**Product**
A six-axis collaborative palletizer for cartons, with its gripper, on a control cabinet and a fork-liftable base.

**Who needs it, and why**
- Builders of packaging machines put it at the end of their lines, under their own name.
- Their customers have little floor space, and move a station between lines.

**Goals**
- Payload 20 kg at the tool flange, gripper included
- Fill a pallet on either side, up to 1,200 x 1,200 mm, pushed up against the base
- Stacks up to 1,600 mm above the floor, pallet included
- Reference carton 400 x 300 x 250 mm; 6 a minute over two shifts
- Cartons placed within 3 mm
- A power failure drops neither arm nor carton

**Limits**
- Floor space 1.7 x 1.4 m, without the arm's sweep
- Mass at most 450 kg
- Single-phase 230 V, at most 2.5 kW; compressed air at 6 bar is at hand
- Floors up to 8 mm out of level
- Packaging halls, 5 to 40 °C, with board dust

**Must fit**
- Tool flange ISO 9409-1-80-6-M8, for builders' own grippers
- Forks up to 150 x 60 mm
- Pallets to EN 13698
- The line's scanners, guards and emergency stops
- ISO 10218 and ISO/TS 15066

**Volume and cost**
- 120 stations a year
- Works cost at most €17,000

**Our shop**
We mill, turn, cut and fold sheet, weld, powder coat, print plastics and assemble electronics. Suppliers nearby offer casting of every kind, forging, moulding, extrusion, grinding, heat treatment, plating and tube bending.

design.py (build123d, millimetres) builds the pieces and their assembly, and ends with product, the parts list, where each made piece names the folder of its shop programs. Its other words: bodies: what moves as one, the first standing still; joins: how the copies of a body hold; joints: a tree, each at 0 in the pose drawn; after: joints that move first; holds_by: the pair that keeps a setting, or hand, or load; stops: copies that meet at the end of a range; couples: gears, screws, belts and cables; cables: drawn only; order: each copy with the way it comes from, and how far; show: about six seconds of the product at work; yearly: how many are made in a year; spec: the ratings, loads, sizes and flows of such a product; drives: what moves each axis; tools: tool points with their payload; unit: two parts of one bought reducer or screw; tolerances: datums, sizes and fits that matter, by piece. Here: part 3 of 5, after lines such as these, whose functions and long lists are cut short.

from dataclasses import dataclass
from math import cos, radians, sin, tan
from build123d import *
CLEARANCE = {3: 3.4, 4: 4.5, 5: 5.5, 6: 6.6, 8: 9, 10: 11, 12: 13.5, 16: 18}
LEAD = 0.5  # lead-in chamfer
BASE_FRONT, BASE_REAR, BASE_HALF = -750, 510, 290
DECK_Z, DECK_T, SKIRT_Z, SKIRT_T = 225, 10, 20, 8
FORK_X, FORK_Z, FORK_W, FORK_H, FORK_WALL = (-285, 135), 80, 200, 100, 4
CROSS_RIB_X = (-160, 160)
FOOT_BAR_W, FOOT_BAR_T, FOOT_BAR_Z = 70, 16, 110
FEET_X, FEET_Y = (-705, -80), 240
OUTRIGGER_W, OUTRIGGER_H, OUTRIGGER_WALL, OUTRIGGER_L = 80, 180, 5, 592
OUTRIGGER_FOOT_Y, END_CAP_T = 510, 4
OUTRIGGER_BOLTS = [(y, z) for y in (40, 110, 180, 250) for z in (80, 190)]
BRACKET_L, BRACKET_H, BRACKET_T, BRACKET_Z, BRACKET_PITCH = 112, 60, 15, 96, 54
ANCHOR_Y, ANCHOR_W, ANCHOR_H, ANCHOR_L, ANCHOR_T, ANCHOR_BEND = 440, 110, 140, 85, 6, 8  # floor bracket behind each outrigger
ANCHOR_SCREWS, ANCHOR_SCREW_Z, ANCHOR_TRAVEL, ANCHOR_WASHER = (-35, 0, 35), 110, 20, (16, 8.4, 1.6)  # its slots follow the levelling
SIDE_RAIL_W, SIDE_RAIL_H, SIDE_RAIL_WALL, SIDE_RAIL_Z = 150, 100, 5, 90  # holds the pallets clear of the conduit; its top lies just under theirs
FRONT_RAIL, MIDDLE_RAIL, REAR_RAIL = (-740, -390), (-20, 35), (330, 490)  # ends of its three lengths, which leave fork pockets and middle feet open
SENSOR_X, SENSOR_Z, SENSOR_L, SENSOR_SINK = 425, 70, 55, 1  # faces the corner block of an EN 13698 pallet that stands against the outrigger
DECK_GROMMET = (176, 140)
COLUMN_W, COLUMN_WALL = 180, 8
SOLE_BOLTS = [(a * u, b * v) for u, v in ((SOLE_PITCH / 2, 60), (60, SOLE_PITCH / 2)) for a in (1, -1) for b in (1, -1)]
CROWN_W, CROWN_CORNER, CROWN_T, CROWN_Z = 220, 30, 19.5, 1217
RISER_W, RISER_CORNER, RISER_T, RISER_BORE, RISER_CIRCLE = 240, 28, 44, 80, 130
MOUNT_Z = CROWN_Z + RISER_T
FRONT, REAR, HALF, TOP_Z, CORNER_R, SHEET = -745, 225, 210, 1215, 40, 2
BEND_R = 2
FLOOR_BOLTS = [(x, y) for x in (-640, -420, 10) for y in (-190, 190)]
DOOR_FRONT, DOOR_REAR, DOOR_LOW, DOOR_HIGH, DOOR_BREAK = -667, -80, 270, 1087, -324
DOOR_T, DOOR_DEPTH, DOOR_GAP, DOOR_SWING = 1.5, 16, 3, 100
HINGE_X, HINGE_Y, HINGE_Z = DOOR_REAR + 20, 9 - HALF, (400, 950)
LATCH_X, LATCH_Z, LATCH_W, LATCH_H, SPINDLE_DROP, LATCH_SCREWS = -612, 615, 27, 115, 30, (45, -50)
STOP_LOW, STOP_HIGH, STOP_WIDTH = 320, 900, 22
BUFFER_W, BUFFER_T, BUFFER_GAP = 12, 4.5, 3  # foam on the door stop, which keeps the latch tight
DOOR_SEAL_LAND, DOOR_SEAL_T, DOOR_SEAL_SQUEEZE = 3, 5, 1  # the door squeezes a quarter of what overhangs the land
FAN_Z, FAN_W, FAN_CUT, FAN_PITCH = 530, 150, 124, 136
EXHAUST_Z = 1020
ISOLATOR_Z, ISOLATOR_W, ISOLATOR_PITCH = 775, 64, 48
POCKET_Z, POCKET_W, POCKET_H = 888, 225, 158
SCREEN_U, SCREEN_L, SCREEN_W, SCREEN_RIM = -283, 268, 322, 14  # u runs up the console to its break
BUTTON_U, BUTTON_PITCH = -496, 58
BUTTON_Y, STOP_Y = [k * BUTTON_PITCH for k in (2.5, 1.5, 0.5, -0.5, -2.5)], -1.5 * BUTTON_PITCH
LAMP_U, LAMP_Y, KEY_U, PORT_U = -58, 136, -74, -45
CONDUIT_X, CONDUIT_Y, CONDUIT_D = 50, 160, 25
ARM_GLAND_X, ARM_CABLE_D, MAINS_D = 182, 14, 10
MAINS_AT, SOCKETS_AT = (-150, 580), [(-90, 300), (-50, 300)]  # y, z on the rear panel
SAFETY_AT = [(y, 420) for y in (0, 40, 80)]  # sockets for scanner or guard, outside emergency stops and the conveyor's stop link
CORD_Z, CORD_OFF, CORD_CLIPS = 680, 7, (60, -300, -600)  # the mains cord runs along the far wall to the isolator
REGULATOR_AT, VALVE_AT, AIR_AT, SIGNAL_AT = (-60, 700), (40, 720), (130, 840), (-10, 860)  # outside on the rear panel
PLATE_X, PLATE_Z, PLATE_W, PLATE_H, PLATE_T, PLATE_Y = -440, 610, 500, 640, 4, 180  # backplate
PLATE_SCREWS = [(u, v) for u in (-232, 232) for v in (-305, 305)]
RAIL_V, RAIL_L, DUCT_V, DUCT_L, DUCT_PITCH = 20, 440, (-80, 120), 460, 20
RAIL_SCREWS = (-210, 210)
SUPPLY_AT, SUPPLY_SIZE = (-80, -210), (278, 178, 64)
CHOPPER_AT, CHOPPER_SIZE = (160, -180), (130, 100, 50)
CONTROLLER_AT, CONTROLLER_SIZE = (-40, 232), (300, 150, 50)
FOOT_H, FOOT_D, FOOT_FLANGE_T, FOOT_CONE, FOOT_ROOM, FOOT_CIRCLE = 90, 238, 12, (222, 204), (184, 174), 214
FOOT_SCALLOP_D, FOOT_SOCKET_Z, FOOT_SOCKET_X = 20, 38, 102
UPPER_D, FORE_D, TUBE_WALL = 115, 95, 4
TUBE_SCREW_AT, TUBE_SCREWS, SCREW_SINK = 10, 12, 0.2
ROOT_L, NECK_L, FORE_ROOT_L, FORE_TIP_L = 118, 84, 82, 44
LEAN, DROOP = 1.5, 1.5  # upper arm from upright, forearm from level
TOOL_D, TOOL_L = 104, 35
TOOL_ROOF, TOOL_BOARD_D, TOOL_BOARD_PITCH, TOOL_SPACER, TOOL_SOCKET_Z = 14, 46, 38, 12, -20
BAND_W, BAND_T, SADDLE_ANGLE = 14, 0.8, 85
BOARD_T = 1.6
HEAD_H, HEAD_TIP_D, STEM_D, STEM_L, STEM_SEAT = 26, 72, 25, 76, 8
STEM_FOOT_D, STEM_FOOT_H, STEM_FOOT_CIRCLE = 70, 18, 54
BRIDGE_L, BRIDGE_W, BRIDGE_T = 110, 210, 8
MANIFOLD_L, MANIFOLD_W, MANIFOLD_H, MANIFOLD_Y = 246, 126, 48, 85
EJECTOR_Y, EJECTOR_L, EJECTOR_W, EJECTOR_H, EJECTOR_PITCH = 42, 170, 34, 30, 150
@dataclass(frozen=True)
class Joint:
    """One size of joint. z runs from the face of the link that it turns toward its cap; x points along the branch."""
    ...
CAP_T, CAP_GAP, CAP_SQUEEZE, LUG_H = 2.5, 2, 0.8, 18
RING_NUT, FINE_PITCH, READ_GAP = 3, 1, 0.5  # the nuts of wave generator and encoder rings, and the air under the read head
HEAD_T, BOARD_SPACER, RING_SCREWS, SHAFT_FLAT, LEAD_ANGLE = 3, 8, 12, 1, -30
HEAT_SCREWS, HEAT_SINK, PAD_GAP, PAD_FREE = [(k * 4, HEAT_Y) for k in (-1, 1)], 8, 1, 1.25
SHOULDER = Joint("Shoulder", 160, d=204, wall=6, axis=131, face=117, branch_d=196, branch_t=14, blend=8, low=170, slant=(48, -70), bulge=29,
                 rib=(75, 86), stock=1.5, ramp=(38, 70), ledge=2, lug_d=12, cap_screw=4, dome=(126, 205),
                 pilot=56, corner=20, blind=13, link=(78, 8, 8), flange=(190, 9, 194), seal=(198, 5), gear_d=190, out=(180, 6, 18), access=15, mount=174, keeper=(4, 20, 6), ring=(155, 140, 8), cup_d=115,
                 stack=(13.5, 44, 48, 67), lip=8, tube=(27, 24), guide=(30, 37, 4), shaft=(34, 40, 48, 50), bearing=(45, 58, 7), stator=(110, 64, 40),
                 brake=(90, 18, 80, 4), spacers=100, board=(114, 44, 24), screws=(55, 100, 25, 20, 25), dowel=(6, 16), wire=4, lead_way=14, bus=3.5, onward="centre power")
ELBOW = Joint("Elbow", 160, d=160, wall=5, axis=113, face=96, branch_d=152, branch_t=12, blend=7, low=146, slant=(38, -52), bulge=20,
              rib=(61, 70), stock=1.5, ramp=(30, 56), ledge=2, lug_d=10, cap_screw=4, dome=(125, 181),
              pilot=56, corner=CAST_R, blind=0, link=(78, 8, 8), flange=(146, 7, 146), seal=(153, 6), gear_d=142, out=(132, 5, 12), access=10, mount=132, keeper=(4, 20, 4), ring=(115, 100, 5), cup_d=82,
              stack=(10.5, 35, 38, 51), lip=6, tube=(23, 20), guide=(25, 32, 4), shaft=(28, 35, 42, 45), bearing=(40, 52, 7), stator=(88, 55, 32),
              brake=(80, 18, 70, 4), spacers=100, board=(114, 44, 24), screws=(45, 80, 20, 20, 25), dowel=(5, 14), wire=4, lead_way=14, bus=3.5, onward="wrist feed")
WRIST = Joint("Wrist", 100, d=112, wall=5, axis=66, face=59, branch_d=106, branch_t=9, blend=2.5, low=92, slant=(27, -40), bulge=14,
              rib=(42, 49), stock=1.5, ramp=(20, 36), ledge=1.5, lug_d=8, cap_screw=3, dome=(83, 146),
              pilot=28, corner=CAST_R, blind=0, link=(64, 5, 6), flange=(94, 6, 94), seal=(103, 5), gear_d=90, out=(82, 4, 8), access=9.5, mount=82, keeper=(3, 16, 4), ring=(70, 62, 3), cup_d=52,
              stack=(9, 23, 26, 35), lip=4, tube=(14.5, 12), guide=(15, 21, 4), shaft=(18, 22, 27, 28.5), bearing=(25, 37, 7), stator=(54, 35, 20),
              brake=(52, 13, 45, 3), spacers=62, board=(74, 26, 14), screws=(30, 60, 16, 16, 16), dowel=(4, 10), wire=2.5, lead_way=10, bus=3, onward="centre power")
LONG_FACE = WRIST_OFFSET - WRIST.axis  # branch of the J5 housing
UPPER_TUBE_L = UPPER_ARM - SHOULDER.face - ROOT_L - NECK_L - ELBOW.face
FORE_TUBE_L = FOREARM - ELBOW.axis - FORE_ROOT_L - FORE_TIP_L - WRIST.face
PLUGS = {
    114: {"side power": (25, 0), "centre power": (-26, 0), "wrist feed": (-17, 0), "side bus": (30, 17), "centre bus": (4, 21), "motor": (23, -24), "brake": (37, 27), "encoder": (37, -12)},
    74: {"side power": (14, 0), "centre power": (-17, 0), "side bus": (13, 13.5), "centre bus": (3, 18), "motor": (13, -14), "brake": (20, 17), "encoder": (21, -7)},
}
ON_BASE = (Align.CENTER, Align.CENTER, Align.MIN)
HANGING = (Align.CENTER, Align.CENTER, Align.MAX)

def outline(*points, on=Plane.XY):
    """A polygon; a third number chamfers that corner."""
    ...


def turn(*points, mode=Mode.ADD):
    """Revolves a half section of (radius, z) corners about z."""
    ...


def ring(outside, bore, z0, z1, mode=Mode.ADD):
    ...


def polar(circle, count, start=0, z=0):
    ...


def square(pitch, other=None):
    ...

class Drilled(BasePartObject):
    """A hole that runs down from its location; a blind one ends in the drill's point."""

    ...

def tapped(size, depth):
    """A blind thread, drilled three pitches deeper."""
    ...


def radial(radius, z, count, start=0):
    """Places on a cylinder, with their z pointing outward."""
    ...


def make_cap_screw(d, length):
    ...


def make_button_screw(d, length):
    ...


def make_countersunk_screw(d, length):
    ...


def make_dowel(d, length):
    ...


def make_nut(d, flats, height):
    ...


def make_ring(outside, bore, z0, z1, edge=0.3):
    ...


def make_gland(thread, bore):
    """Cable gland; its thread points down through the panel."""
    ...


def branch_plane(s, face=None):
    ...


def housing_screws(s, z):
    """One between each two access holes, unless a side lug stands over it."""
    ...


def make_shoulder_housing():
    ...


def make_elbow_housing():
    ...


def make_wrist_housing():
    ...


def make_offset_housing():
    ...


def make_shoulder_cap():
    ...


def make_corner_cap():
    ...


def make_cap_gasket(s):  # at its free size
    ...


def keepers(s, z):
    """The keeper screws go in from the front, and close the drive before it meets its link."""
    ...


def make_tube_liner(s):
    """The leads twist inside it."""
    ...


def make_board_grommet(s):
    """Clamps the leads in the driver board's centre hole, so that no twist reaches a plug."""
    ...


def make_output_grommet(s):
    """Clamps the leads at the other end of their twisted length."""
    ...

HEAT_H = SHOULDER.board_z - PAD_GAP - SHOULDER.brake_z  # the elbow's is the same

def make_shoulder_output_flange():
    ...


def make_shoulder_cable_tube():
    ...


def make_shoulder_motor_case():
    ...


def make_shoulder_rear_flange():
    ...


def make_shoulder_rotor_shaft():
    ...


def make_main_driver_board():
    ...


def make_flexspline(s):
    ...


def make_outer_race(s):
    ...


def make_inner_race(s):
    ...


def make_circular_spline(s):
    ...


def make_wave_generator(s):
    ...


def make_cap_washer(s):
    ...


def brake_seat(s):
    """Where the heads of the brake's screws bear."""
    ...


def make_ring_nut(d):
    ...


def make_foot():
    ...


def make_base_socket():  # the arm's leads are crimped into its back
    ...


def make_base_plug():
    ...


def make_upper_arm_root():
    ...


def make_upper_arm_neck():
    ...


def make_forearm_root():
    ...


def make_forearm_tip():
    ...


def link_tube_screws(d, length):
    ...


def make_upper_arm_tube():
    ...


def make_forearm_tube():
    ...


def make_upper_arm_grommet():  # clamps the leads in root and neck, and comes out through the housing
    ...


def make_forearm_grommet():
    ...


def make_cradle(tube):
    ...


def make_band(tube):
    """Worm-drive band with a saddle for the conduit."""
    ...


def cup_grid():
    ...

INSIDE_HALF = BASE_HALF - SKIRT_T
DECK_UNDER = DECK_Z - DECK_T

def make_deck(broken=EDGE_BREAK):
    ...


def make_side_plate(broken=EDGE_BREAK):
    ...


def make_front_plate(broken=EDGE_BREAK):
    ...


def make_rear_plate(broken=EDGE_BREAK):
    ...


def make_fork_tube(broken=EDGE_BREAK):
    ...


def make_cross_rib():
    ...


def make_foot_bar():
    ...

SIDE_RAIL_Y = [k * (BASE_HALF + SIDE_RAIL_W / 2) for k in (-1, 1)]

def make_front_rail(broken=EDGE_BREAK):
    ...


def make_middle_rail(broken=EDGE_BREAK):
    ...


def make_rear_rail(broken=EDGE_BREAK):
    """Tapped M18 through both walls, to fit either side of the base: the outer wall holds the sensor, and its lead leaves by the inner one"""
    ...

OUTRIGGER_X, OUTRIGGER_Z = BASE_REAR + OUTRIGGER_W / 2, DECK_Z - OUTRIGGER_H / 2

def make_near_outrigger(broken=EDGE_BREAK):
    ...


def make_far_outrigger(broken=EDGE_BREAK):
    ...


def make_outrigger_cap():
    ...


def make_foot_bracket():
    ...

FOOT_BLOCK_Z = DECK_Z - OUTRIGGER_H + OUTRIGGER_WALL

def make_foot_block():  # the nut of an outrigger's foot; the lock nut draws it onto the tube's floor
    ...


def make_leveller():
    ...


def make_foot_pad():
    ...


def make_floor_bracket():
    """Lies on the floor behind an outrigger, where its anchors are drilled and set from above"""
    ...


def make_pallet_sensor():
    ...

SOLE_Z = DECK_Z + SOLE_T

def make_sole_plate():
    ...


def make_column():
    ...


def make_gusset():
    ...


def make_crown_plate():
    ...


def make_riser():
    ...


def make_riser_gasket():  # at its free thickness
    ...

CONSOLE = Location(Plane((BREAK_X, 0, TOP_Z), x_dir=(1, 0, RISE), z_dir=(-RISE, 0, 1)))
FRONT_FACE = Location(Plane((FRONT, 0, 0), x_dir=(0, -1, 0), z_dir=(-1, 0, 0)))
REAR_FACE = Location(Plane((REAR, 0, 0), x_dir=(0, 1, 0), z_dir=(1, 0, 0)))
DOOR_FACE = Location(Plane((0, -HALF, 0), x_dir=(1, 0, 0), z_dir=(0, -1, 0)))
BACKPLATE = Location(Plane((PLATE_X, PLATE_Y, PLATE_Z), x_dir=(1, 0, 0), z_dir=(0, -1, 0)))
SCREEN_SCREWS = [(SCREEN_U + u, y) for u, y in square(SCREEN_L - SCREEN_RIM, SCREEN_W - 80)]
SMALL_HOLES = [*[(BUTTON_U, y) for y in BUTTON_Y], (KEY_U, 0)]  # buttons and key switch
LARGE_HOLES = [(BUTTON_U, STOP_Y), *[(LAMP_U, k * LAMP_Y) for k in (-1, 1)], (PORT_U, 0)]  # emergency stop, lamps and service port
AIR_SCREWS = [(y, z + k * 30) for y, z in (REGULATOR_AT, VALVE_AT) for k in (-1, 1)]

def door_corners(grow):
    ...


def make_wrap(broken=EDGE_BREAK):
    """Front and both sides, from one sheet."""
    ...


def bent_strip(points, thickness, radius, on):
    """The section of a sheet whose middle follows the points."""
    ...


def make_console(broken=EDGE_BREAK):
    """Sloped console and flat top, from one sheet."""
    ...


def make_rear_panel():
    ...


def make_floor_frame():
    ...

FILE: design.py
def make_door():
    """Lies face up; all five edges are folded back. The seams that close its corners aren't drawn"""
    corners = [Vector(*p) for p in door_corners(-2 * DOOR_T)]
    with BuildPart() as door:
        extrude(outline(*door_corners(-2 * DOOR_T)), amount=-DOOR_T)
        for a, b in zip(corners, corners[1:] + corners[:1]):
            along = (b - a).normalized()
            edge = Plane(a + along * DOOR_T, x_dir=along.cross(Vector(0, 0, 1)), z_dir=-along)
            with BuildSketch(edge):
                with Locations((0, -2 * DOOR_T)):
                    Circle(2 * DOOR_T)
                    Circle(DOOR_T, mode=Mode.SUBTRACT)
                    Rectangle(2 * DOOR_T, 2 * DOOR_T, align=Align.MIN, mode=Mode.INTERSECT)
                with Locations((DOOR_T, -DOOR_DEPTH)):
                    Rectangle(DOOR_T, DOOR_DEPTH - 2 * DOOR_T, align=Align.MIN)
            extrude(amount=(b - a).length - 2 * DOOR_T, dir=along)
        with Locations((LATCH_X, LATCH_Z - SPINDLE_DROP)):
            Drilled(20, DOOR_T)
        with Locations(*[(LATCH_X, LATCH_Z + v) for v in LATCH_SCREWS]):
            Drilled(CLEARANCE[4], DOOR_T)
    return door.part


def make_door_stop():
    """A Z behind the opening's front edge: the door shuts on it, and the latch hooks behind it"""
    web, wall, lip = DOOR_FRONT - DOOR_GAP - 4, 1.5 * SHEET - HALF, DOOR_DEPTH + BUFFER_GAP + SHEET / 2 - HALF
    with BuildPart() as stop:
        extrude(bent_strip([(web - STOP_WIDTH, wall), (web, wall), (web, lip), (web + STOP_WIDTH, lip)], SHEET, BEND_R, Plane.XY.offset(STOP_LOW)), amount=STOP_HIGH - STOP_LOW, dir=(0, 0, 1))
    return stop.part


def make_door_buffer():
    with BuildPart() as strip:
        with Locations((DOOR_FRONT - DOOR_GAP, DOOR_DEPTH + BUFFER_GAP - HALF, STOP_LOW)):
            Box(BUFFER_W, BUFFER_T, STOP_HIGH - STOP_LOW, align=(Align.MIN, Align.MAX, Align.MIN))
    return strip.part


def make_door_seal():
    """Stuck round the inside of the opening; the door's folded edges press into it. At its free size"""
    inside = Plane(DOOR_FACE).offset(-SHEET)
    with BuildPart() as seal:
        extrude(outline(*door_corners(DOOR_GAP + DOOR_SEAL_LAND), on=inside), amount=-DOOR_SEAL_T)
        extrude(outline(*door_corners(-DOOR_SEAL_SQUEEZE), on=inside), amount=-DOOR_SEAL_T, mode=Mode.SUBTRACT)
    return seal.part


HINGE_ARM = 70  # direction of the gooseneck's arm with the door shut


def make_hinge_base():
    wall = SHEET - HALF - HINGE_Y
    way = Vector(1, 0).rotate(Axis.Z, HINGE_ARM + DOOR_SWING)
    side = way.rotate(Axis.Z, 90) * 2.5
    with BuildPart() as base:
        with BuildSketch(Plane.XY.offset(-10.2), Plane.XY.offset(20.2)):
            Circle(6)
            with Locations((-13, wall)):
                Rectangle(33, -wall - 1, align=Align.MIN)
        extrude(amount=-10)
        Cylinder(3, 22)
        stop = [way * 7 + side, way * 12.5 + side]
        extrude(outline(*[(p.X, p.Y) for p in stop], (stop[1].X, wall), (stop[0].X, wall), on=Plane.XY.offset(-10.2)), amount=20.4, dir=(0, 0, 1))
    return base.part


def make_hinge_arm():
    face = DOOR_T - HALF - HINGE_Y
    with BuildPart() as arm:
        with BuildSketch():
            Circle(33)
            Circle(28, mode=Mode.SUBTRACT)
            Polygon((0, 0), tuple(Vector(45, 0).rotate(Axis.Z, HINGE_ARM))[:2], (-45, 45), (-45, face), (-20, face), align=None, mode=Mode.INTERSECT)
            with PolarLocations(16, 1, HINGE_ARM):
                Rectangle(33, 5)
            Circle(6)
            with Locations((-60, face)):
                Rectangle(32, 4, align=Align.MIN)
            Circle(3.05, mode=Mode.SUBTRACT)
        extrude(amount=10, both=True)
    return arm.part


LATCH_T, CAM_T = 6, 3
CAM_Z = -DOOR_DEPTH - BUFFER_GAP - SHEET  # the cam's face, behind the door stop


def make_latch_body():
    with BuildPart() as body:
        with BuildSketch():
            with Locations((0, SPINDLE_DROP)):
                RectangleRounded(LATCH_W, LATCH_H, 2)
        extrude(amount=LATCH_T)
        ring(19.8, 0, CAM_Z + 0.2, 0)
        Hole(5.05)
        with Locations(*[Pos(0, SPINDLE_DROP + v) * Rot(180, 0, 0) for v in LATCH_SCREWS]):
            Drilled(4, LATCH_T - 0.5)
    return body.part


def make_latch_handle():
    with BuildPart() as handle:
        with BuildSketch(Plane.XY.offset(LATCH_T + 0.1)):
            with Locations((0, SPINDLE_DROP + 4)):
                RectangleRounded(LATCH_W - 8, LATCH_H - 22, 2)
        extrude(amount=3)
        ring(10, 0, CAM_Z, LATCH_T + 0.1)
        with Locations((0, 0, CAM_Z)):
            Box(6, 6, 2.9, align=HANGING)
        with Locations(Pos(0, 0, CAM_Z - 2.9) * Rot(180, 0, 0)):
            Drilled(4, 10)
    return handle.part


def make_latch_cam():
    with BuildPart() as cam:
        with BuildSketch(Plane.XY.offset(CAM_Z)):
            with Locations((-22, 0)):
                RectangleRounded(64, 18, 5)
            Rectangle(6.05, 6.05, mode=Mode.SUBTRACT)
        extrude(amount=-CAM_T)
        for k in (-1, 1):  # ramps that draw the door in
            extrude(outline((3 * k, CAM_Z), (10 * k, CAM_Z), (10 * k, CAM_Z - 2), on=Plane.YZ.offset(-60)), amount=25, dir=(1, 0, 0), mode=Mode.SUBTRACT)
    return cam.part


# ================================================================ panel devices
def make_screen():
    with BuildPart() as screen:
        with BuildSketch():
            RectangleRounded(SCREEN_L, SCREEN_W, 6)
        extrude(amount=8)
        chamfer(screen.edges().group_by(Axis.Z)[-1], 1.5)
        with Locations((0, 0, 8)):
            Box(SCREEN_L - 50, SCREEN_W - 40, 1, align=HANGING, mode=Mode.SUBTRACT)
        with BuildSketch():
            RectangleRounded(SCREEN_L - 2 * SCREEN_RIM - 2, SCREEN_W - 2 * SCREEN_RIM - 2, 4)
        extrude(amount=-42)
        with Locations(*[Pos(u - SCREEN_U, y) * Rot(180, 0, 0) for u, y in SCREEN_SCREWS]):
            Drilled(4, 7)
    return screen.part


def make_screen_glass():
    with BuildPart() as glass:
        with Locations((0, 0, 7)):
            Box(SCREEN_L - 53, SCREEN_W - 43, 0.8, align=ON_BASE)
    return glass.part


def make_button():
    with BuildPart() as button:
        turn((0, -38), (8, -38), (8, -16), (9.5, -16), (9.5, 0), (11, 0), (11, 2, 1), (8, 2), (8, 1.5), (7.5, 1.5), (7.5, 2.5), (0, 2.5))
    return button.part


def make_key_switch():
    with BuildPart() as switch:
        turn((0, -45), (8, -45), (8, -16), (9.5, -16), (9.5, 0), (11, 0), (11, 3, 1), (7, 3), (7, 2.5), (0, 2.5))
        with Locations((0, 0, 2.5)):
            Box(8, 2, 12, align=HANGING, mode=Mode.SUBTRACT)
    return switch.part


def make_stop_button():
    with BuildPart() as button:
        turn((0, -48), (10, -48), (10, -16), (11, -16), (11, 0), (14, 0), (14, 5), (9, 6), (9, 13), (16, 13), (16, 21), (12, 25), (0, 26))
    return button.part


def make_lamp():
    with BuildPart() as lamp:
        turn((0, -35), (10, -35), (10, -14), (11, -14), (11, 0), (17, 0), (17, 5), (15, 5), (15, 26), (12, 32), (6, 35), (0, 36))
    return lamp.part


def make_panel_socket(thread):
    with BuildPart() as socket:
        turn((0, -24), (thread / 2, -24), (thread / 2, 0), (thread / 2 + 2.5, 0), (thread / 2 + 2.5, 3, 1), (0, 3))
        with Locations((0, 0, 3)):
            Box(thread / 3, thread * 0.6, 8, align=HANGING, mode=Mode.SUBTRACT)
    return socket.part


def make_grommet():
    with BuildPart() as grommet:
        turn((7, -2), (10.6, -1), (10.6, 0), (10, 0), (10, DECK_T), (13, DECK_T), (13, DECK_T + 2), (7, DECK_T + 2))
    return grommet.part


def make_cord_clip():
    with BuildPart() as clip:
        with BuildSketch(Plane.YZ):
            with Locations((CORD_OFF, 0)):
                Rectangle(CORD_OFF - MAINS_D / 2, 26, align=(Align.MAX, Align.CENTER))
            Circle(MAINS_D / 2 + 1.5)
            with Locations((CORD_OFF, 0)):
                Rectangle(CORD_OFF, MAINS_D, align=(Align.MAX, Align.CENTER))
            Circle(MAINS_D / 2, mode=Mode.SUBTRACT)
        extrude(amount=13, both=True)
    return clip.part


def make_blanking_plug():
    with BuildPart() as plug:
        turn((0, -10), (10, -10), (10, 0), (13, 0), (13, 5, 2), (0, 5))
    return plug.part


ELBOW_RISE, ELBOW_REACH = 36, 30


def make_conduit_elbow():
    with BuildPart() as elbow:
        ring(25, 0, -10, 0)
        ring(34, 0, 0, ELBOW_RISE + 17)
        with Locations((ELBOW_REACH / 2, 0, ELBOW_RISE)):
            Cylinder(15.5, ELBOW_REACH, rotation=(0, 90, 0))
            Cylinder(9, ELBOW_REACH, rotation=(0, 90, 0), mode=Mode.SUBTRACT)
        ring(19, 0, -10, ELBOW_RISE + 10, mode=Mode.SUBTRACT)
    return elbow.part


def make_louvre():
    """Filter grille with nine slots."""
    with BuildPart() as grille:
        with BuildSketch():
            RectangleRounded(FAN_W, FAN_W, 5)
        extrude(amount=12)
        chamfer(grille.edges().group_by(Axis.Z)[-1], 3)
        for k in range(-4, 5):
            extrude(outline((13 * k - 7, 12), (13 * k + 1, 12), (13 * k + 7, 0), (13 * k - 1, 0), on=Plane.YZ), amount=FAN_CUT / 2 - 3, both=True, mode=Mode.SUBTRACT)
        with Locations(*[Pos(*spot) * Rot(180, 0, 0) for spot in square(FAN_PITCH)]):
            Drilled(4, 9.5)
    return grille.part


def make_grille_catch():
    """The slide that frees the grille for a change of the mat."""
    with BuildPart() as catch:
        with BuildSketch(Plane.XY.offset(12)):
            with Locations((0, FAN_CUT / 2)):
                RectangleRounded(14, 16, 2)
        extrude(amount=2)
    return catch.part


def make_fan():
    with BuildPart() as fan:
        with BuildSketch():
            RectangleRounded(FAN_CUT - 2, FAN_CUT - 2, 5)
            Circle(57, mode=Mode.SUBTRACT)
            Circle(24)
            with PolarLocations(40, 7):
                Rectangle(38, 9, rotation=15)
        extrude(amount=-42)
    return fan.part


def make_isolator_plate():
    with BuildPart() as plate:
        with BuildSketch():
            RectangleRounded(ISOLATOR_W, ISOLATOR_W, 4)
        extrude(amount=11)
        turn((0, 11), (30, 11), (28, 24), (0, 24))
        with Locations(*[Pos(*spot) * Rot(180, 0, 0) for spot in square(ISOLATOR_PITCH)]):
            Drilled(4, 9.5)
    return plate.part


def make_isolator_knob():
    with BuildPart() as knob:
        ring(50, 0, 24, 28)
        with BuildSketch(Plane.XY.offset(28)):
            SlotOverall(56, 14, rotation=90)
        extrude(amount=18, taper=4)
    return knob.part


def make_isolator_switch():
    with BuildPart() as switch:
        ring(21, 0, -SHEET, 0)
        with Locations((0, 0, -SHEET)):
            Box(38, 54, 60, align=HANGING)
    return switch.part


def make_pocket_frame():
    with BuildPart() as frame:
        with BuildSketch():
            RectangleRounded(POCKET_W, POCKET_H, 3)
            Rectangle(POCKET_W - 18, POCKET_H - 18, mode=Mode.SUBTRACT)
        extrude(amount=2)
    return frame.part


def make_pocket_window():
    with BuildPart() as window:
        Box(POCKET_W - 18, POCKET_H - 18, 1.5, align=ON_BASE)
    return window.part

def make_mains_plug():
    with BuildPart() as plug:
        with BuildSketch(Plane.YZ):
            with Locations((0, 19)):
                RectangleRounded(44, 38, 10)
        extrude(amount=40)
        with Locations((40, 0, 28), (40, -9, 12), (40, 9, 12)):
            Box(20, 2, 8, align=(Align.MIN, Align.CENTER, Align.CENTER))
    return plug.part


# ================================================================ inside the cabinet and outside on its rear panel
EAR, EAR_T = 14, 2


def unit_holes(size):
    return square(size[0] + EAR, size[1] - 50)


UNIT_SCREWS = [(at[0] + u, at[1] + v) for at, size in ((SUPPLY_AT, SUPPLY_SIZE), (CHOPPER_AT, CHOPPER_SIZE), (CONTROLLER_AT, CONTROLLER_SIZE)) for u, v in unit_holes(size)]
TRUNKING_SCREWS = [(u, v) for v in (RAIL_V, *DUCT_V) for u in RAIL_SCREWS]
EARTH_AT, WALL_EARTH_AT = (232, -40), (340, -22)
EARTH_SEAT, EARTH_L, LUG_L = 2, 18, 22
COLUMN_EARTH_Y, COLUMN_EARTH_Z, STRAP_X, STRAP_Z = 40, 560, (-35, -140), 740
PLATE_POST_L = HALF - SHEET - PLATE_Y - PLATE_T


def make_backplate():
    with BuildPart() as plate:
        with BuildSketch():
            RectangleRounded(PLATE_W, PLATE_H, 5)
            for spots, d in ((PLATE_SCREWS, CLEARANCE[6]), (UNIT_SCREWS + TRUNKING_SCREWS, 4)):
                with Locations(*spots):
                    Circle(d / 2, mode=Mode.SUBTRACT)
        extrude(amount=-PLATE_T)
    return plate.part


def make_plate_post():
    with BuildPart() as post:
        turn((0, 0), (8, 0, LEAD), (8, PLATE_POST_L, LEAD), (0, PLATE_POST_L))
        with Locations((0, 0, PLATE_POST_L)):
            tapped(6, 14)
    return post.part


def make_earth_stud():
    with BuildPart() as stud:
        turn((0, 0), (7, 0), (7, EARTH_SEAT), (3, EARTH_SEAT), (3, EARTH_L, LEAD), (0, EARTH_L))
    return stud.part


def make_earth_lug():
    with BuildPart() as lug:
        with BuildSketch():
            Circle(6)
            Rectangle(12, 5, align=(Align.MIN, Align.CENTER))
            Circle(3.2, mode=Mode.SUBTRACT)
        extrude(amount=1)
        with Locations((LUG_L - 6, 0, 2.5)):
            Cylinder(2.7, 12, rotation=(0, 90, 0))
    return lug.part


def make_boxed_unit(size):
    """A cased unit with a ribbed lid, and ears that are screwed down from the door's side."""
    with BuildPart() as unit:
        Box(*size, align=ON_BASE)
        Box(size[0] + 2 * EAR, size[1] - 30, EAR_T, align=ON_BASE)
        with Locations((0, 0, size[2])):
            with GridLocations(14, 1, int(size[0] / 14) - 2, 1):
                Box(6, size[1] - 30, 4, align=HANGING, mode=Mode.SUBTRACT)
        with Locations(*[(u, v, EAR_T) for u, v in unit_holes(size)]):
            Drilled(CLEARANCE[4], EAR_T)
    return unit.part


def make_din_rail():
    """EN 60715 top hat rail, 35 x 7.5."""
    with BuildPart() as rail:
        half = [(13.5, 0), (13.5, 6.5), (17.5, 6.5), (17.5, 7.5), (12.5, 7.5), (12.5, 1)]
        extrude(outline(*half, *[(-y, z) for y, z in half[::-1]], on=Plane.YZ), amount=RAIL_L / 2, both=True)
        with Locations(*[(u, 0, 1) for u in RAIL_SCREWS]):
            Drilled(CLEARANCE[4], 1)
    return rail.part


def make_rail_device(width, height, depth):
    """Clips round the 35 mm rail."""
    with BuildPart() as device:
        half = [(14.5, 4), (height / 2, 4), (height / 2, 0.7 * depth), (height / 4, 0.7 * depth), (height / 4, depth)]
        extrude(outline(*half, *[(-y, z) for y, z in half[::-1]], (-14.5, 6.5), (-17.5, 6.5), (-17.5, 7.5), (17.5, 7.5), (17.5, 6.5), (14.5, 6.5), on=Plane.YZ), amount=width / 2, both=True)
    return device.part


def make_duct():
    with BuildPart() as duct:
        Box(DUCT_L, 40, 60, align=ON_BASE)
        with Locations((0, 0, 2)):
            Box(DUCT_L, 36, 58, align=ON_BASE, mode=Mode.SUBTRACT)
            with Locations(*[(u, 0) for u in RAIL_SCREWS]):
                Drilled(CLEARANCE[4], 2)
        with Locations((0, 0, 12)):
            with GridLocations(DUCT_PITCH, 1, int(DUCT_L / DUCT_PITCH), 1):
                Box(10, 40, 48, align=ON_BASE, mode=Mode.SUBTRACT)
    return duct.part


def air_body(width, height, depth):
    Box(width, height, depth, align=ON_BASE)
    with Locations(*[Pos(0, k * 30) * Rot(180, 0, 0) for k in (-1, 1)]):
        Drilled(4, 8)


def make_regulator():
    """Filter bowl below, knob above, digital pressure switch in front."""
    with BuildPart() as regulator:
        air_body(50, 76, 50)
        with Locations((0, -73, 25)):
            Cylinder(21, 70, rotation=(90, 0, 0))
        with Locations((0, 55, 25)):
            Cylinder(17, 34, rotation=(90, 0, 0))
        with Locations((0, 0, 50)):
            Box(30, 30, 14, align=ON_BASE)
        with Locations((0, 0, 25)):
            Cylinder(5, 50, rotation=(0, 90, 0), mode=Mode.SUBTRACT)
    return regulator.part


def make_valve():
    with BuildPart() as valve:
        air_body(28, 76, 40)
        with Locations((0, 58, 6)):
            Box(22, 40, 28, align=ON_BASE)
        with Locations((0, -20, 25)):
            Cylinder(5, 28, rotation=(0, 90, 0), mode=Mode.SUBTRACT)
    return valve.part


FLIP = Rot(180, 0, 0)


def branch(s, face=None):
    return Location(branch_plane(s, face))


@dataclass(frozen=True)
class Station:
    """One axis: its joint size, its number among the joints of that size, and the frames and bodies of its two sides."""

    axis: str
    size: Joint
    number: int
    output: Location
    case: Location
    output_body: str
    case_body: str
    link: str  # the piece that the output is screwed to
    housing: str


FOOT = Pos(0, 0, MOUNT_Z)
OUT_1 = CASE_1 = FOOT * Pos(0, 0, FOOT_H) * Rot(0, 0, 90)
OUT_2 = CASE_1 * branch(SHOULDER)
CASE_2 = OUT_2 * Rot(0, 0, LEAN)
ROOT = CASE_2 * branch(SHOULDER)
UPPER_TUBE = ROOT * Pos(0, 0, ROOT_L)
NECK = UPPER_TUBE * Pos(0, 0, UPPER_TUBE_L + NECK_L) * FLIP
CASE_3 = NECK * branch(ELBOW).inverse()
OUT_3 = CASE_3 * Rot(0, 0, 90 + DROOP - LEAN)
CORNER = OUT_3 * branch(ELBOW).inverse()
FORE_ROOT = CORNER * FLIP
FORE_TUBE = FORE_ROOT * Pos(0, 0, FORE_ROOT_L)
FORE_TIP = FORE_TUBE * Pos(0, 0, FORE_TUBE_L + FORE_TIP_L) * Rot(0, 180, 0)
CASE_4 = FORE_TIP * branch(WRIST).inverse()
OUT_4 = CASE_4 * Rot(0, 0, DROOP)
CASE_5 = OUT_4 * branch(WRIST, LONG_FACE).inverse()
OUT_5 = CASE_5 * Rot(0, 0, 90)
CASE_6 = OUT_5 * branch(WRIST).inverse()
OUT_6 = CASE_6 * Rot(0, 0, 180)
TOOL = OUT_6 * Pos(0, 0, -TOOL_L)
TOOL_BOARD = OUT_6 * Pos(0, 0, -TOOL_ROOF - TOOL_SPACER - BOARD_T)
STEM = TOOL * Pos(0, 0, STEM_SEAT - HEAD_H - STEM_L)
BRIDGE = STEM * Pos(0, 0, STEM_SEAT - STEM_FOOT_H)  # its top
MANIFOLDS = [BRIDGE * Rot(0, 0, a) * Pos(0, MANIFOLD_Y, -BRIDGE_T) for a in (0, 180)]
EJECTORS = [BRIDGE * Pos(0, k * (MANIFOLD_Y + EJECTOR_Y), -BRIDGE_T) for k in (1, -1)]
MANIFOLD_ENDS = [m * Rot(0, 0, a) * Location(Plane.YZ.offset(MANIFOLD_L / 2)) * Pos(0, -MANIFOLD_H / 2) for m in MANIFOLDS for a in (0, 180)]
CUPS = [m * Pos(x, y, -MANIFOLD_H) for m in MANIFOLDS for x, y in cup_grid()]
UPPER_BANDS = [UPPER_TUBE * Pos(0, 0, z) * Rot(0, 0, SADDLE_ANGLE) for z in (TUBE_SCREW_AT, UPPER_TUBE_L - TUBE_SCREW_AT)]
FORE_BANDS = [FORE_TUBE * Pos(0, 0, z) * Rot(0, 0, SADDLE_ANGLE) for z in (TUBE_SCREW_AT, FORE_TUBE_L - TUBE_SCREW_AT)]

STATIONS = [
    Station("J1", SHOULDER, 1, OUT_1, CASE_1, "base", "shoulder", "Arm foot-1", "Shoulder housing-1"),
    Station("J2", SHOULDER, 2, OUT_2, CASE_2, "shoulder", "upper arm", "Shoulder housing-1", "Shoulder housing-2"),
    Station("J3", ELBOW, 1, OUT_3, CASE_3, "forearm", "upper arm", "Elbow housing-2", "Elbow housing-1"),
    Station("J4", WRIST, 1, OUT_4, CASE_4, "wrist 1", "forearm", "Offset housing-1", "Wrist housing-1"),
    Station("J5", WRIST, 2, OUT_5, CASE_5, "wrist 2", "wrist 1", "Wrist housing-2", "Offset housing-1"),
    Station("J6", WRIST, 3, OUT_6, CASE_6, "tool", "wrist 2", "Tool flange-1", "Wrist housing-2"),
]


def joint_places(s):
    """Each part of a joint: what it moves with, and where its copies sit. The output grommet moves with the output, and lies as the leads do."""
    here, board_top = [Pos()], s.board_z + BOARD_T
    bearings = [Pos(0, 0, s.front_bearing_z), Pos(0, 0, s.rear_bearing_z)]
    lugs = [Pos(x, y, s.cap_z + CAP_T) for x, y in s.lugs]
    plugs = lambda *names: [Pos(*PLUGS[s.board[0]][name], board_top) for name in names if name in ("side power", s.onward) or not name.endswith(("power", "feed"))]
    heat = [Pos(0, 0, s.brake_z)] if s is not WRIST else []
    return {
        "output flange": ("output", here), "cable tube": ("output", here), "flexspline": ("output", here), "outer race": ("output", here),
        "output screw": ("output", polar(s.out[0], s.out[2], 0, s.stack[1])), "keeper screw": ("output", keepers(s, SCREW_SINK)),
        "tube liner": ("output", here), "output grommet": ("leads", here), "board grommet": ("case", here),
        "output dowel": ("output", polar(s.out[0], 1, s.half_pitch, s.flange[1] - 1 - s.dowel[1])),
        "guide inner": ("output", [Pos(0, 0, s.guide_z)]), "output encoder ring": ("output", here), "tube nut": ("output", [Pos(0, 0, s.tube_nut_z)]),
        "inner race": ("case", here), "circular spline": ("case", here), "motor case": ("case", here), "shaft seal": ("case", here), "stator": ("case", here),
        "bearing outer": ("case", bearings), "bearing shim": ("case", here), "rear flange": ("case", here), "brake": ("case", here),
        "brake screw": ("case", polar(s.brake[2], 3, 0, brake_seat(s))),
        "gear screw": ("case", polar(s.ring[1], RING_SCREWS, 15, s.brake_z)),
        "case dowel": ("case", polar(s.mount, 1, s.dowel_angle, s.rib[0] - s.dowel[1] / 2)),
        "lip seal": ("case", here),
        "housing screw": ("case", housing_screws(s, s.rib[1])),
        "encoder spacer": ("case", polar(s.spacers, 3, 60, s.brake_z)), "encoder head": ("case", here),
        "heat bridge": ("case", heat), "heat pad": ("case", heat), "heat screw": ("case", [at * Pos(x, y, HEAT_H - HEAT_SINK) for at in heat for x, y in HEAT_SCREWS]),
        "board spacer": ("case", polar(s.spacers, 3, 60, s.head_z + HEAD_T)),
        "driver board": ("case", [Pos(0, 0, s.board_z)]), "board screw": ("case", polar(s.spacers, 3, 60, board_top)),
        "power plug": ("case", plugs("side power", "centre power")), "feed plug": ("case", plugs("wrist feed")), "bus plug": ("case", plugs("side bus", "centre bus")),
        "motor plug": ("case", plugs("motor")), "brake plug": ("case", plugs("brake")), "encoder plug": ("case", plugs("encoder")),
        "cap": ("case", here), "cap gasket": ("case", here), "cap washer": ("case", lugs), "cap screw": ("case", [lug * Pos(0, 0, s.washer[2]) for lug in lugs]),
        "rotor shaft": ("rotor", here), "rotor": ("rotor", here), "wave generator": ("rotor", here), "wave nut": ("rotor", [Pos(0, 0, s.wave_z - RING_NUT)]),
        "bearing inner": ("rotor", bearings), "guide outer": ("rotor", [Pos(0, 0, s.guide_z)]), "brake hub": ("rotor", here), "brake disc": ("rotor", here),
        "motor encoder ring": ("rotor", here), "rotor nut": ("rotor", [Pos(0, 0, s.rotor_nut_z)]),
    }


def fitted(s, part, piece):
    side, spots = joint_places(s)[part]
    return [(j.output if side == "output" else j.case) * spot * piece for j in STATIONS if j.size is s for spot in spots]


def placed(piece, places):
    return [place * piece for place in places]


def link_screws(frame, s):
    return [frame * spot for spot in polar(s.link[0], s.link[2], 180 / s.link[2], s.branch_t)]


def link_dowel(frame, s):
    return frame * polar(s.out[0], 1, s.half_pitch, s.flange[1] - 1 - s.dowel[1])[0]


def behind(frame, spots):
    """Screws and nuts on the inside of a panel."""
    return [frame * Pos(*spot, -SHEET) * FLIP for spot in spots]


ACROSS = Location(Plane.YZ)
CABINET_TOP = Pos(0, 0, TOP_Z)
LATCH = DOOR_FACE * Pos(LATCH_X, LATCH_Z - SPINDLE_DROP)
VENT, EXHAUST, ISOLATOR, POCKET = FRONT_FACE * Pos(0, FAN_Z), REAR_FACE * Pos(0, EXHAUST_Z), FRONT_FACE * Pos(0, ISOLATOR_Z), FRONT_FACE * Pos(0, POCKET_Z)
CONDUIT_ELBOW = Pos(CONDUIT_X, CONDUIT_Y, TOP_Z) * Rot(0, 0, 5)
BRACKETS = [Pos(BASE_REAR, k * OUTRIGGER_FOOT_Y, BRACKET_Z) * Rot(0, 0, 180) * ACROSS for k in (-1, 1)]
ANCHORS = [Pos(BASE_REAR + OUTRIGGER_W, k * ANCHOR_Y, 0) for k in (-1, 1)]
ANCHOR_SEATS = [anchor * Pos(ANCHOR_T, y, ANCHOR_SCREW_Z) * ACROSS for anchor in ANCHORS for y in ANCHOR_SCREWS]
FEET = [(x, k * FEET_Y, FOOT_BAR_Z) for x in FEET_X for k in (-1, 1)] + [(OUTRIGGER_X, k * OUTRIGGER_FOOT_Y, DECK_Z - OUTRIGGER_H) for k in (-1, 1)]
SENSORS = [Pos(SENSOR_X, k * (BASE_HALF + SIDE_RAIL_W - SENSOR_SINK), SENSOR_Z) * Rot(-90 * k, 0, 0) for k in (-1, 1)]
BASE_SOCKET = FOOT * radial(FOOT_SOCKET_X, FOOT_SOCKET_Z, 1)[0]
REGULATOR, VALVE = REAR_FACE * Pos(*REGULATOR_AT), REAR_FACE * Pos(*VALVE_AT)
RAIL_DEVICES = {"Breaker": (-184, 36, 86, 75), "Control supply": (-144, 40, 124, 115), "Contactor 1": (-100, 45, 80, 90), "Contactor 2": (-50, 45, 80, 90),
                "Precharge module": (-8, 35, 90, 75), "Arm breaker": (20, 18, 86, 75), "Safety controller": (60, 45, 100, 115), "Fuse terminals": (100, 18, 72, 56),
                "Terminal strip": (156, 92, 56, 64)}  # place on the rail, width, height, depth
CORD_Y = HALF - SHEET - CORD_OFF
EARTHS = [  # backplate, cabinet, pedestal, and the two ends of the door's strap
    *[BACKPLATE * Pos(*spot) * Rot(0, 0, 180) for spot in (EARTH_AT, (*WALL_EARTH_AT, -PLATE_T - PLATE_POST_L))],
    Location(Plane((-COLUMN_W / 2, COLUMN_EARTH_Y, COLUMN_EARTH_Z), x_dir=(0, 1, 0), z_dir=(-1, 0, 0))),
    *[Location(Plane((x, t - HALF, STRAP_Z), x_dir=(0, 0, -1), z_dir=(0, 1, 0))) for x, t in zip(STRAP_X, (SHEET, DOOR_T))],
]
MAINS_PLUG = Pos(900, -760, 0)
NUT_16 = (16, 24, 14.8)


def on_rail(name):
    return BACKPLATE * Pos(RAIL_DEVICES[name][0], RAIL_V) * make_rail_device(*RAIL_DEVICES[name][1:])


if __name__ == "__main__":
    assembly = Compound(children=[
        Pos(0, 0, DECK_UNDER) * make_deck(),  # Deck-1
        *placed(make_side_plate(), [Pos(0, y, 0) * Rot(90, 0, 0) for y in (-INSIDE_HALF, BASE_HALF)]),  # Side plate
        Pos(BASE_FRONT, 0, 0) * ACROSS * make_front_plate(),  # Front plate-1
        Pos(BASE_REAR - DECK_T, 0, 0) * ACROSS * make_rear_plate(),  # Rear plate-1
        *placed(make_fork_tube(), [Pos(x, 0, FORK_Z) for x in FORK_X]),  # Fork tube
        *placed(make_cross_rib(), [Pos(x - SKIRT_T / 2, 0, DECK_UNDER) * ACROSS for x in CROSS_RIB_X]),  # Cross rib
        *placed(make_foot_bar(), [Pos(x, 0, FOOT_BAR_Z) for x in FEET_X]),  # Foot bar
        *placed(make_front_rail(), [Pos(sum(FRONT_RAIL) / 2, y, SIDE_RAIL_Z) for y in SIDE_RAIL_Y]),  # Front rail
        *placed(make_middle_rail(), [Pos(sum(MIDDLE_RAIL) / 2, y, SIDE_RAIL_Z) for y in SIDE_RAIL_Y]),  # Middle rail
        *placed(make_rear_rail(), [Pos(sum(REAR_RAIL) / 2, y, SIDE_RAIL_Z) for y in SIDE_RAIL_Y]),  # Rear rail
        Pos(OUTRIGGER_X, 0, OUTRIGGER_Z) * make_near_outrigger(),  # Near outrigger-1
        Pos(OUTRIGGER_X, 0, OUTRIGGER_Z) * make_far_outrigger(),  # Far outrigger-1
        *placed(make_cap_screw(8, 16), [Pos(BASE_REAR + OUTRIGGER_WALL, k * y, z) * ACROSS for k in (-1, 1) for y, z in OUTRIGGER_BOLTS]),  # Outrigger screw
        *placed(make_outrigger_cap(), [Pos(OUTRIGGER_X, k * OUTRIGGER_L, OUTRIGGER_Z) * Rot(-90 * k, 0, 0) for k in (-1, 1)]),  # Outrigger cap
        *placed(make_foot_block(), [Pos(OUTRIGGER_X, k * OUTRIGGER_FOOT_Y, FOOT_BLOCK_Z) for k in (-1, 1)]),  # Foot block
        *placed(make_foot_bracket(), BRACKETS),  # Foot bracket
        *placed(make_cap_screw(10, 30), [b * Pos(k * BRACKET_PITCH / 2, 0, BRACKET_T - 10) for b in BRACKETS for k in (-1, 1)]),  # Bracket screw
        *placed(make_leveller(), [Pos(x, y, 0) for x, y, _ in FEET]),  # Levelling foot
        *placed(make_foot_pad(), [Pos(x, y, 0) for x, y, _ in FEET]),  # Foot pad
        *placed(make_ring(30, 17, 0, 3), [Pos(x, y, z - 3) for x, y, z in FEET]),  # Foot washer
        *placed(make_nut(*NUT_16), [Pos(x, y, z - 3 - NUT_16[2]) for x, y, z in FEET]),  # Foot nut
        *placed(make_floor_bracket(), ANCHORS),  # Floor bracket
        *placed(make_ring(*ANCHOR_WASHER[:2], 0, ANCHOR_WASHER[2]), ANCHOR_SEATS),  # Floor bracket washer
        *placed(make_cap_screw(8, 16), [seat * Pos(0, 0, ANCHOR_WASHER[2]) for seat in ANCHOR_SEATS]),  # Floor bracket screw
        *placed(make_pallet_sensor(), SENSORS),  # Pallet sensor
        *placed(make_nut(18, 24, 4), [sensor * Pos(0, 0, SENSOR_SINK - SIDE_RAIL_WALL) * FLIP for sensor in SENSORS]),  # Sensor nut
        Pos(*DECK_GROMMET, DECK_UNDER) * make_grommet(),  # Grommet-1
        Pos(0, 0, DECK_Z) * make_sole_plate(),  # Sole plate-1
        Pos(0, 0, SOLE_Z) * make_column(),  # Column-1
        *placed(make_gusset(), [Rot(0, 0, a) * Pos(COLUMN_W / 2, SKIRT_T / 2, SOLE_Z) * Rot(90, 0, 0) for a in range(0, 360, 90)]),  # Gusset
        Pos(0, 0, CROWN_Z - CROWN_T) * make_crown_plate(),  # Crown plate-1
        *placed(make_cap_screw(10, 25), [Pos(x, y, SOLE_Z) for x, y in SOLE_BOLTS]),  # Pedestal screw
        Pos(0, 0, CROWN_Z) * make_riser(),  # Riser-1
        CABINET_TOP * make_riser_gasket(),  # Riser gasket-1
        *placed(make_cap_screw(12, 50), polar(RISER_CIRCLE, 6, 0, MOUNT_Z - 13)),  # Riser screw
        Pos(0, 0, 0) * make_wrap(),  # Cabinet wrap-1
        Pos(0, 0, 0) * make_console(),  # Console-1
        Pos(0, 0, 0) * make_rear_panel(),  # Rear panel-1
        Pos(0, 0, DECK_Z) * make_floor_frame(),  # Floor frame-1
        *placed(make_cap_screw(6, 16), [Pos(x, y, DECK_UNDER) * FLIP for x, y in FLOOR_BOLTS]),  # Cabinet screw
        Pos(0, 0, 0) * make_door_stop(),  # Door stop-1
        Pos(0, 0, 0) * make_door_buffer(),  # Door buffer-1
        Pos(0, 0, 0) * make_door_seal(),  # Door seal-1
        DOOR_FACE * make_door(),  # Door-1
        *placed(make_hinge_base(), [Pos(HINGE_X, HINGE_Y, z) for z in HINGE_Z]),  # Hinge base
        *placed(make_hinge_arm(), [Pos(HINGE_X, HINGE_Y, z) for z in HINGE_Z]),  # Hinge arm
        LATCH * make_latch_body(),  # Latch body-1
        LATCH * make_latch_handle(),  # Latch handle-1
        LATCH * make_latch_cam(),  # Latch cam-1
        *placed(make_button_screw(4, 6), [LATCH * Pos(0, SPINDLE_DROP + v, -DOOR_T) * FLIP for v in LATCH_SCREWS]),  # Latch screw
        LATCH * Pos(0, 0, CAM_Z - CAM_T) * FLIP * make_button_screw(4, 8),  # Cam screw-1
        CONSOLE * Pos(SCREEN_U, 0) * make_screen(),  # Screen-1
        CONSOLE * Pos(SCREEN_U, 0) * make_screen_glass(),  # Screen glass-1
        *placed(make_button(), [CONSOLE * Pos(BUTTON_U, y) for y in BUTTON_Y]),  # Button
        *placed(make_nut(19, 22, 4), behind(CONSOLE, SMALL_HOLES)),  # Button nut
        CONSOLE * Pos(KEY_U, 0) * make_key_switch(),  # Recovery key-1
        CONSOLE * Pos(BUTTON_U, STOP_Y) * make_stop_button(),  # Emergency stop-1
        *placed(make_lamp(), [CONSOLE * Pos(LAMP_U, k * LAMP_Y) for k in (-1, 1)]),  # Signal lamp
        CONSOLE * Pos(PORT_U, 0) * make_panel_socket(22),  # Service port-1
        *placed(make_nut(22, 27, 5), behind(CONSOLE, LARGE_HOLES)),  # Panel nut
        VENT * make_louvre(),  # Fan grille-1
        VENT * make_grille_catch(),  # Grille catch-1
        EXHAUST * make_louvre(),  # Exhaust grille-1
        VENT * make_fan(),  # Fan-1
        ISOLATOR * make_isolator_plate(),  # Isolator plate-1
        ISOLATOR * make_isolator_knob(),  # Isolator knob-1
        ISOLATOR * make_isolator_switch(),  # Isolator switch-1
        *placed(make_cap_screw(4, 8), behind(CONSOLE, SCREEN_SCREWS)),  # Screen screw
        *placed(make_cap_screw(4, 10), behind(VENT, square(FAN_PITCH)) + behind(ISOLATOR, square(ISOLATOR_PITCH)) + behind(EXHAUST, square(FAN_PITCH))),  # Panel screw
        POCKET * make_pocket_frame(),  # Pocket frame-1
        POCKET * make_pocket_window(),  # Pocket window-1
        CABINET_TOP * Pos(ARM_GLAND_X, 0) * make_gland(20, ARM_CABLE_D),  # Cable gland-1
        REAR_FACE * Pos(*MAINS_AT) * make_gland(20, MAINS_D),  # Mains gland-1
        REAR_FACE * Pos(*AIR_AT) * make_gland(20, 10),  # Air bulkhead-1
        REAR_FACE * Pos(*SIGNAL_AT) * make_gland(20, 9),  # Signal gland-1
        Pos(CONDUIT_X, -CONDUIT_Y, TOP_Z) * make_blanking_plug(),  # Blanking plug-1
        *placed(make_nut(20, 24, 5), behind(CABINET_TOP, [(ARM_GLAND_X, 0), (CONDUIT_X, -CONDUIT_Y)]) + behind(REAR_FACE, [MAINS_AT, AIR_AT, SIGNAL_AT])),  # Gland nut
        CONDUIT_ELBOW * make_conduit_elbow(),  # Conduit elbow-1
        CONDUIT_ELBOW * Pos(0, 0, -SHEET) * FLIP * make_nut(25, 30, 5),  # Conduit nut-1
        *placed(make_panel_socket(16), [REAR_FACE * Pos(*spot) for spot in SOCKETS_AT]),  # Sensor socket
        *placed(make_panel_socket(16), [REAR_FACE * Pos(*spot) for spot in SAFETY_AT]),  # Safety socket
        *placed(make_nut(16, 19, 4), behind(REAR_FACE, SOCKETS_AT + SAFETY_AT)),  # Socket nut
        *placed(make_cord_clip(), [Pos(x, CORD_Y, CORD_Z) for x in CORD_CLIPS]),  # Cord clip
        REGULATOR * make_regulator(),  # Filter regulator-1
        VALVE * make_valve(),  # Air valve-1
        *placed(make_button_screw(4, 8), behind(REAR_FACE, AIR_SCREWS)),  # Air screw
        *placed(make_plate_post(), [BACKPLATE * Pos(u, v, -PLATE_T - PLATE_POST_L) for u, v in PLATE_SCREWS]),  # Backplate post
        BACKPLATE * make_backplate(),  # Backplate-1
        *placed(make_cap_screw(6, 12), [BACKPLATE * Pos(*spot) for spot in PLATE_SCREWS]),  # Backplate screw
        *placed(make_earth_stud(), EARTHS),  # Earth stud
        *placed(make_earth_lug(), [e * Pos(0, 0, EARTH_SEAT) for e in EARTHS]),  # Earth lug
        *placed(make_ring(11, 6.4, 0, 1), [e * Pos(0, 0, EARTH_SEAT + 1) for e in EARTHS]),  # Earth lock washer
        *placed(make_nut(6, 10, 5.2), [e * Pos(0, 0, EARTH_SEAT + 2) for e in EARTHS]),  # Earth nut
        BACKPLATE * Pos(*SUPPLY_AT) * make_boxed_unit(SUPPLY_SIZE),  # Arm supply-1
        BACKPLATE * Pos(*CHOPPER_AT) * make_boxed_unit(CHOPPER_SIZE),  # Brake chopper-1
        BACKPLATE * Pos(*CONTROLLER_AT) * make_boxed_unit(CONTROLLER_SIZE),  # Controller-1
        *placed(make_button_screw(4, 6), [BACKPLATE * Pos(u, v, EAR_T) for u, v in UNIT_SCREWS]),  # Unit screw
        BACKPLATE * Pos(0, RAIL_V) * make_din_rail(),  # DIN rail-1
        *placed(make_duct(), [BACKPLATE * Pos(0, v) for v in DUCT_V]),  # Wire duct
        *placed(make_button_screw(4, 6), [BACKPLATE * Pos(u, v, 1 if v == RAIL_V else 2) for u, v in TRUNKING_SCREWS]),  # Rail screw
        on_rail("Breaker"),  # Breaker-1
        on_rail("Control supply"),  # Control supply-1
        on_rail("Contactor 1"),  # Contactor-1
        on_rail("Contactor 2"),  # Contactor-2
        on_rail("Precharge module"),  # Precharge module-1
        on_rail("Arm breaker"),  # Arm breaker-1

        on_rail("Safety controller"),  # Safety controller-1
        on_rail("Fuse terminals"),  # Fuse terminals-1
        on_rail("Terminal strip"),  # Terminal strip-1
        MAINS_PLUG * make_mains_plug(),  # Mains plug-1
        FOOT * make_foot(),  # Arm foot-1
        BASE_SOCKET * make_base_socket(),  # Base socket-1
        BASE_SOCKET * make_base_plug(),  # Base plug-1
        *placed(make_dowel(8, 20), polar(FOOT_CIRCLE, 2, 60, MOUNT_Z - 11)),  # Foot dowel
        *placed(make_cap_screw(10, 30), polar(FOOT_CIRCLE, 6, 30, MOUNT_Z + FOOT_FLANGE_T - 1)),  # Foot screw
        *placed(make_shoulder_housing(), [CASE_1, CASE_2]),  # Shoulder housing
        *placed(make_elbow_housing(), [CASE_3, CORNER]),  # Elbow housing
        *placed(make_wrist_housing(), [CASE_4, CASE_6]),  # Wrist housing
        CASE_5 * make_offset_housing(),  # Offset housing-1
        ROOT * make_upper_arm_root(),  # Upper arm root-1
        UPPER_TUBE * make_upper_arm_tube(),  # Upper arm tube-1
        NECK * make_upper_arm_neck(),  # Upper arm neck-1
        link_dowel(ROOT, SHOULDER) * make_dowel(*SHOULDER.dowel),  # Root dowel-1
        *placed(make_dowel(*ELBOW.dowel), [link_dowel(NECK, ELBOW), CORNER * joint_places(ELBOW)["case dowel"][1][0]]),  # Elbow dowel
        *placed(make_cap_screw(8, 25), link_screws(ROOT, SHOULDER) + link_screws(NECK, ELBOW)),  # Upper arm screw
        FORE_ROOT * make_forearm_root(),  # Forearm root-1
        *placed(make_cap_screw(5, 20), [CORNER * spot for spot in joint_places(ELBOW)["housing screw"][1]]),  # Corner screw
        CORNER * make_corner_cap(),  # Corner cap-1
        CORNER * make_cap_gasket(ELBOW),  # Corner gasket-1
        *placed(make_cap_washer(ELBOW), [CORNER * spot for spot in joint_places(ELBOW)["cap washer"][1]]),  # Corner cap washer
        *placed(make_button_screw(4, 10), [CORNER * spot for spot in joint_places(ELBOW)["cap screw"][1]]),  # Corner cap screw
        FORE_TUBE * make_forearm_tube(),  # Forearm tube-1
        FORE_TIP * make_forearm_tip(),  # Forearm tip-1
        link_dowel(FORE_TIP, WRIST) * make_dowel(*WRIST.dowel),  # Tip dowel-1
        *placed(make_cap_screw(5, 16), link_screws(FORE_TIP, WRIST)),  # Forearm tip screw
        *placed(make_countersunk_screw(4, 10), [UPPER_TUBE * spot for spot in link_tube_screws(UPPER_D, UPPER_TUBE_L)]),  # Upper tube screw
        *placed(make_countersunk_screw(4, 10), [FORE_TUBE * spot for spot in link_tube_screws(FORE_D, FORE_TUBE_L)]),  # Forearm tube screw
        *placed(make_upper_arm_grommet(), [ROOT, NECK]),  # Upper arm grommet
        FORE_TIP * make_forearm_grommet(),  # Forearm grommet-1
        UPPER_TUBE * Pos(0, 0, UPPER_TUBE_L / 2) * make_cradle(UPPER_D),  # Upper arm cradle-1
        FORE_TUBE * Pos(0, 0, FORE_TUBE_L / 2) * make_cradle(FORE_D),  # Forearm cradle-1
        *placed(make_band(UPPER_D), UPPER_BANDS),  # Upper arm band
        *placed(make_band(FORE_D), FORE_BANDS),  # Forearm band
        *fitted(SHOULDER, "output flange", make_shoulder_output_flange()),  # Shoulder output flange
        *fitted(SHOULDER, "cable tube", make_shoulder_cable_tube()),  # Shoulder cable tube
        *fitted(SHOULDER, "motor case", make_shoulder_motor_case()),  # Shoulder motor case
        *fitted(SHOULDER, "rear flange", make_shoulder_rear_flange()),  # Shoulder rear flange
        *fitted(SHOULDER, "rotor shaft", make_shoulder_rotor_shaft()),  # Shoulder rotor shaft
        *fitted(SHOULDER, "cap", make_shoulder_cap()),  # Shoulder cap
        *fitted(SHOULDER, "driver board", make_main_driver_board()),  # Shoulder driver board
        *fitted(SHOULDER, "flexspline", make_flexspline(SHOULDER)),  # Shoulder flexspline
        *fitted(SHOULDER, "outer race", make_outer_race(SHOULDER)),  # Shoulder outer race
        *fitted(SHOULDER, "inner race", make_inner_race(SHOULDER)),  # Shoulder inner race
        *fitted(SHOULDER, "circular spline", make_circular_spline(SHOULDER)),  # Shoulder circular spline
        *fitted(SHOULDER, "wave generator", make_wave_generator(SHOULDER)),  # Shoulder wave generator
        *fitted(SHOULDER, "wave nut", make_ring_nut(SHOULDER.shaft[1])),  # Shoulder wave nut
        *fitted(SHOULDER, "keeper screw", make_countersunk_screw(*SHOULDER.keeper[:2])),  # Shoulder keeper screw
        *fitted(SHOULDER, "tube liner", make_tube_liner(SHOULDER)),  # Shoulder tube liner
        *fitted(SHOULDER, "board grommet", make_board_grommet(SHOULDER)),  # Shoulder board grommet
        *fitted(SHOULDER, "output grommet", make_output_grommet(SHOULDER)),  # Shoulder output grommet
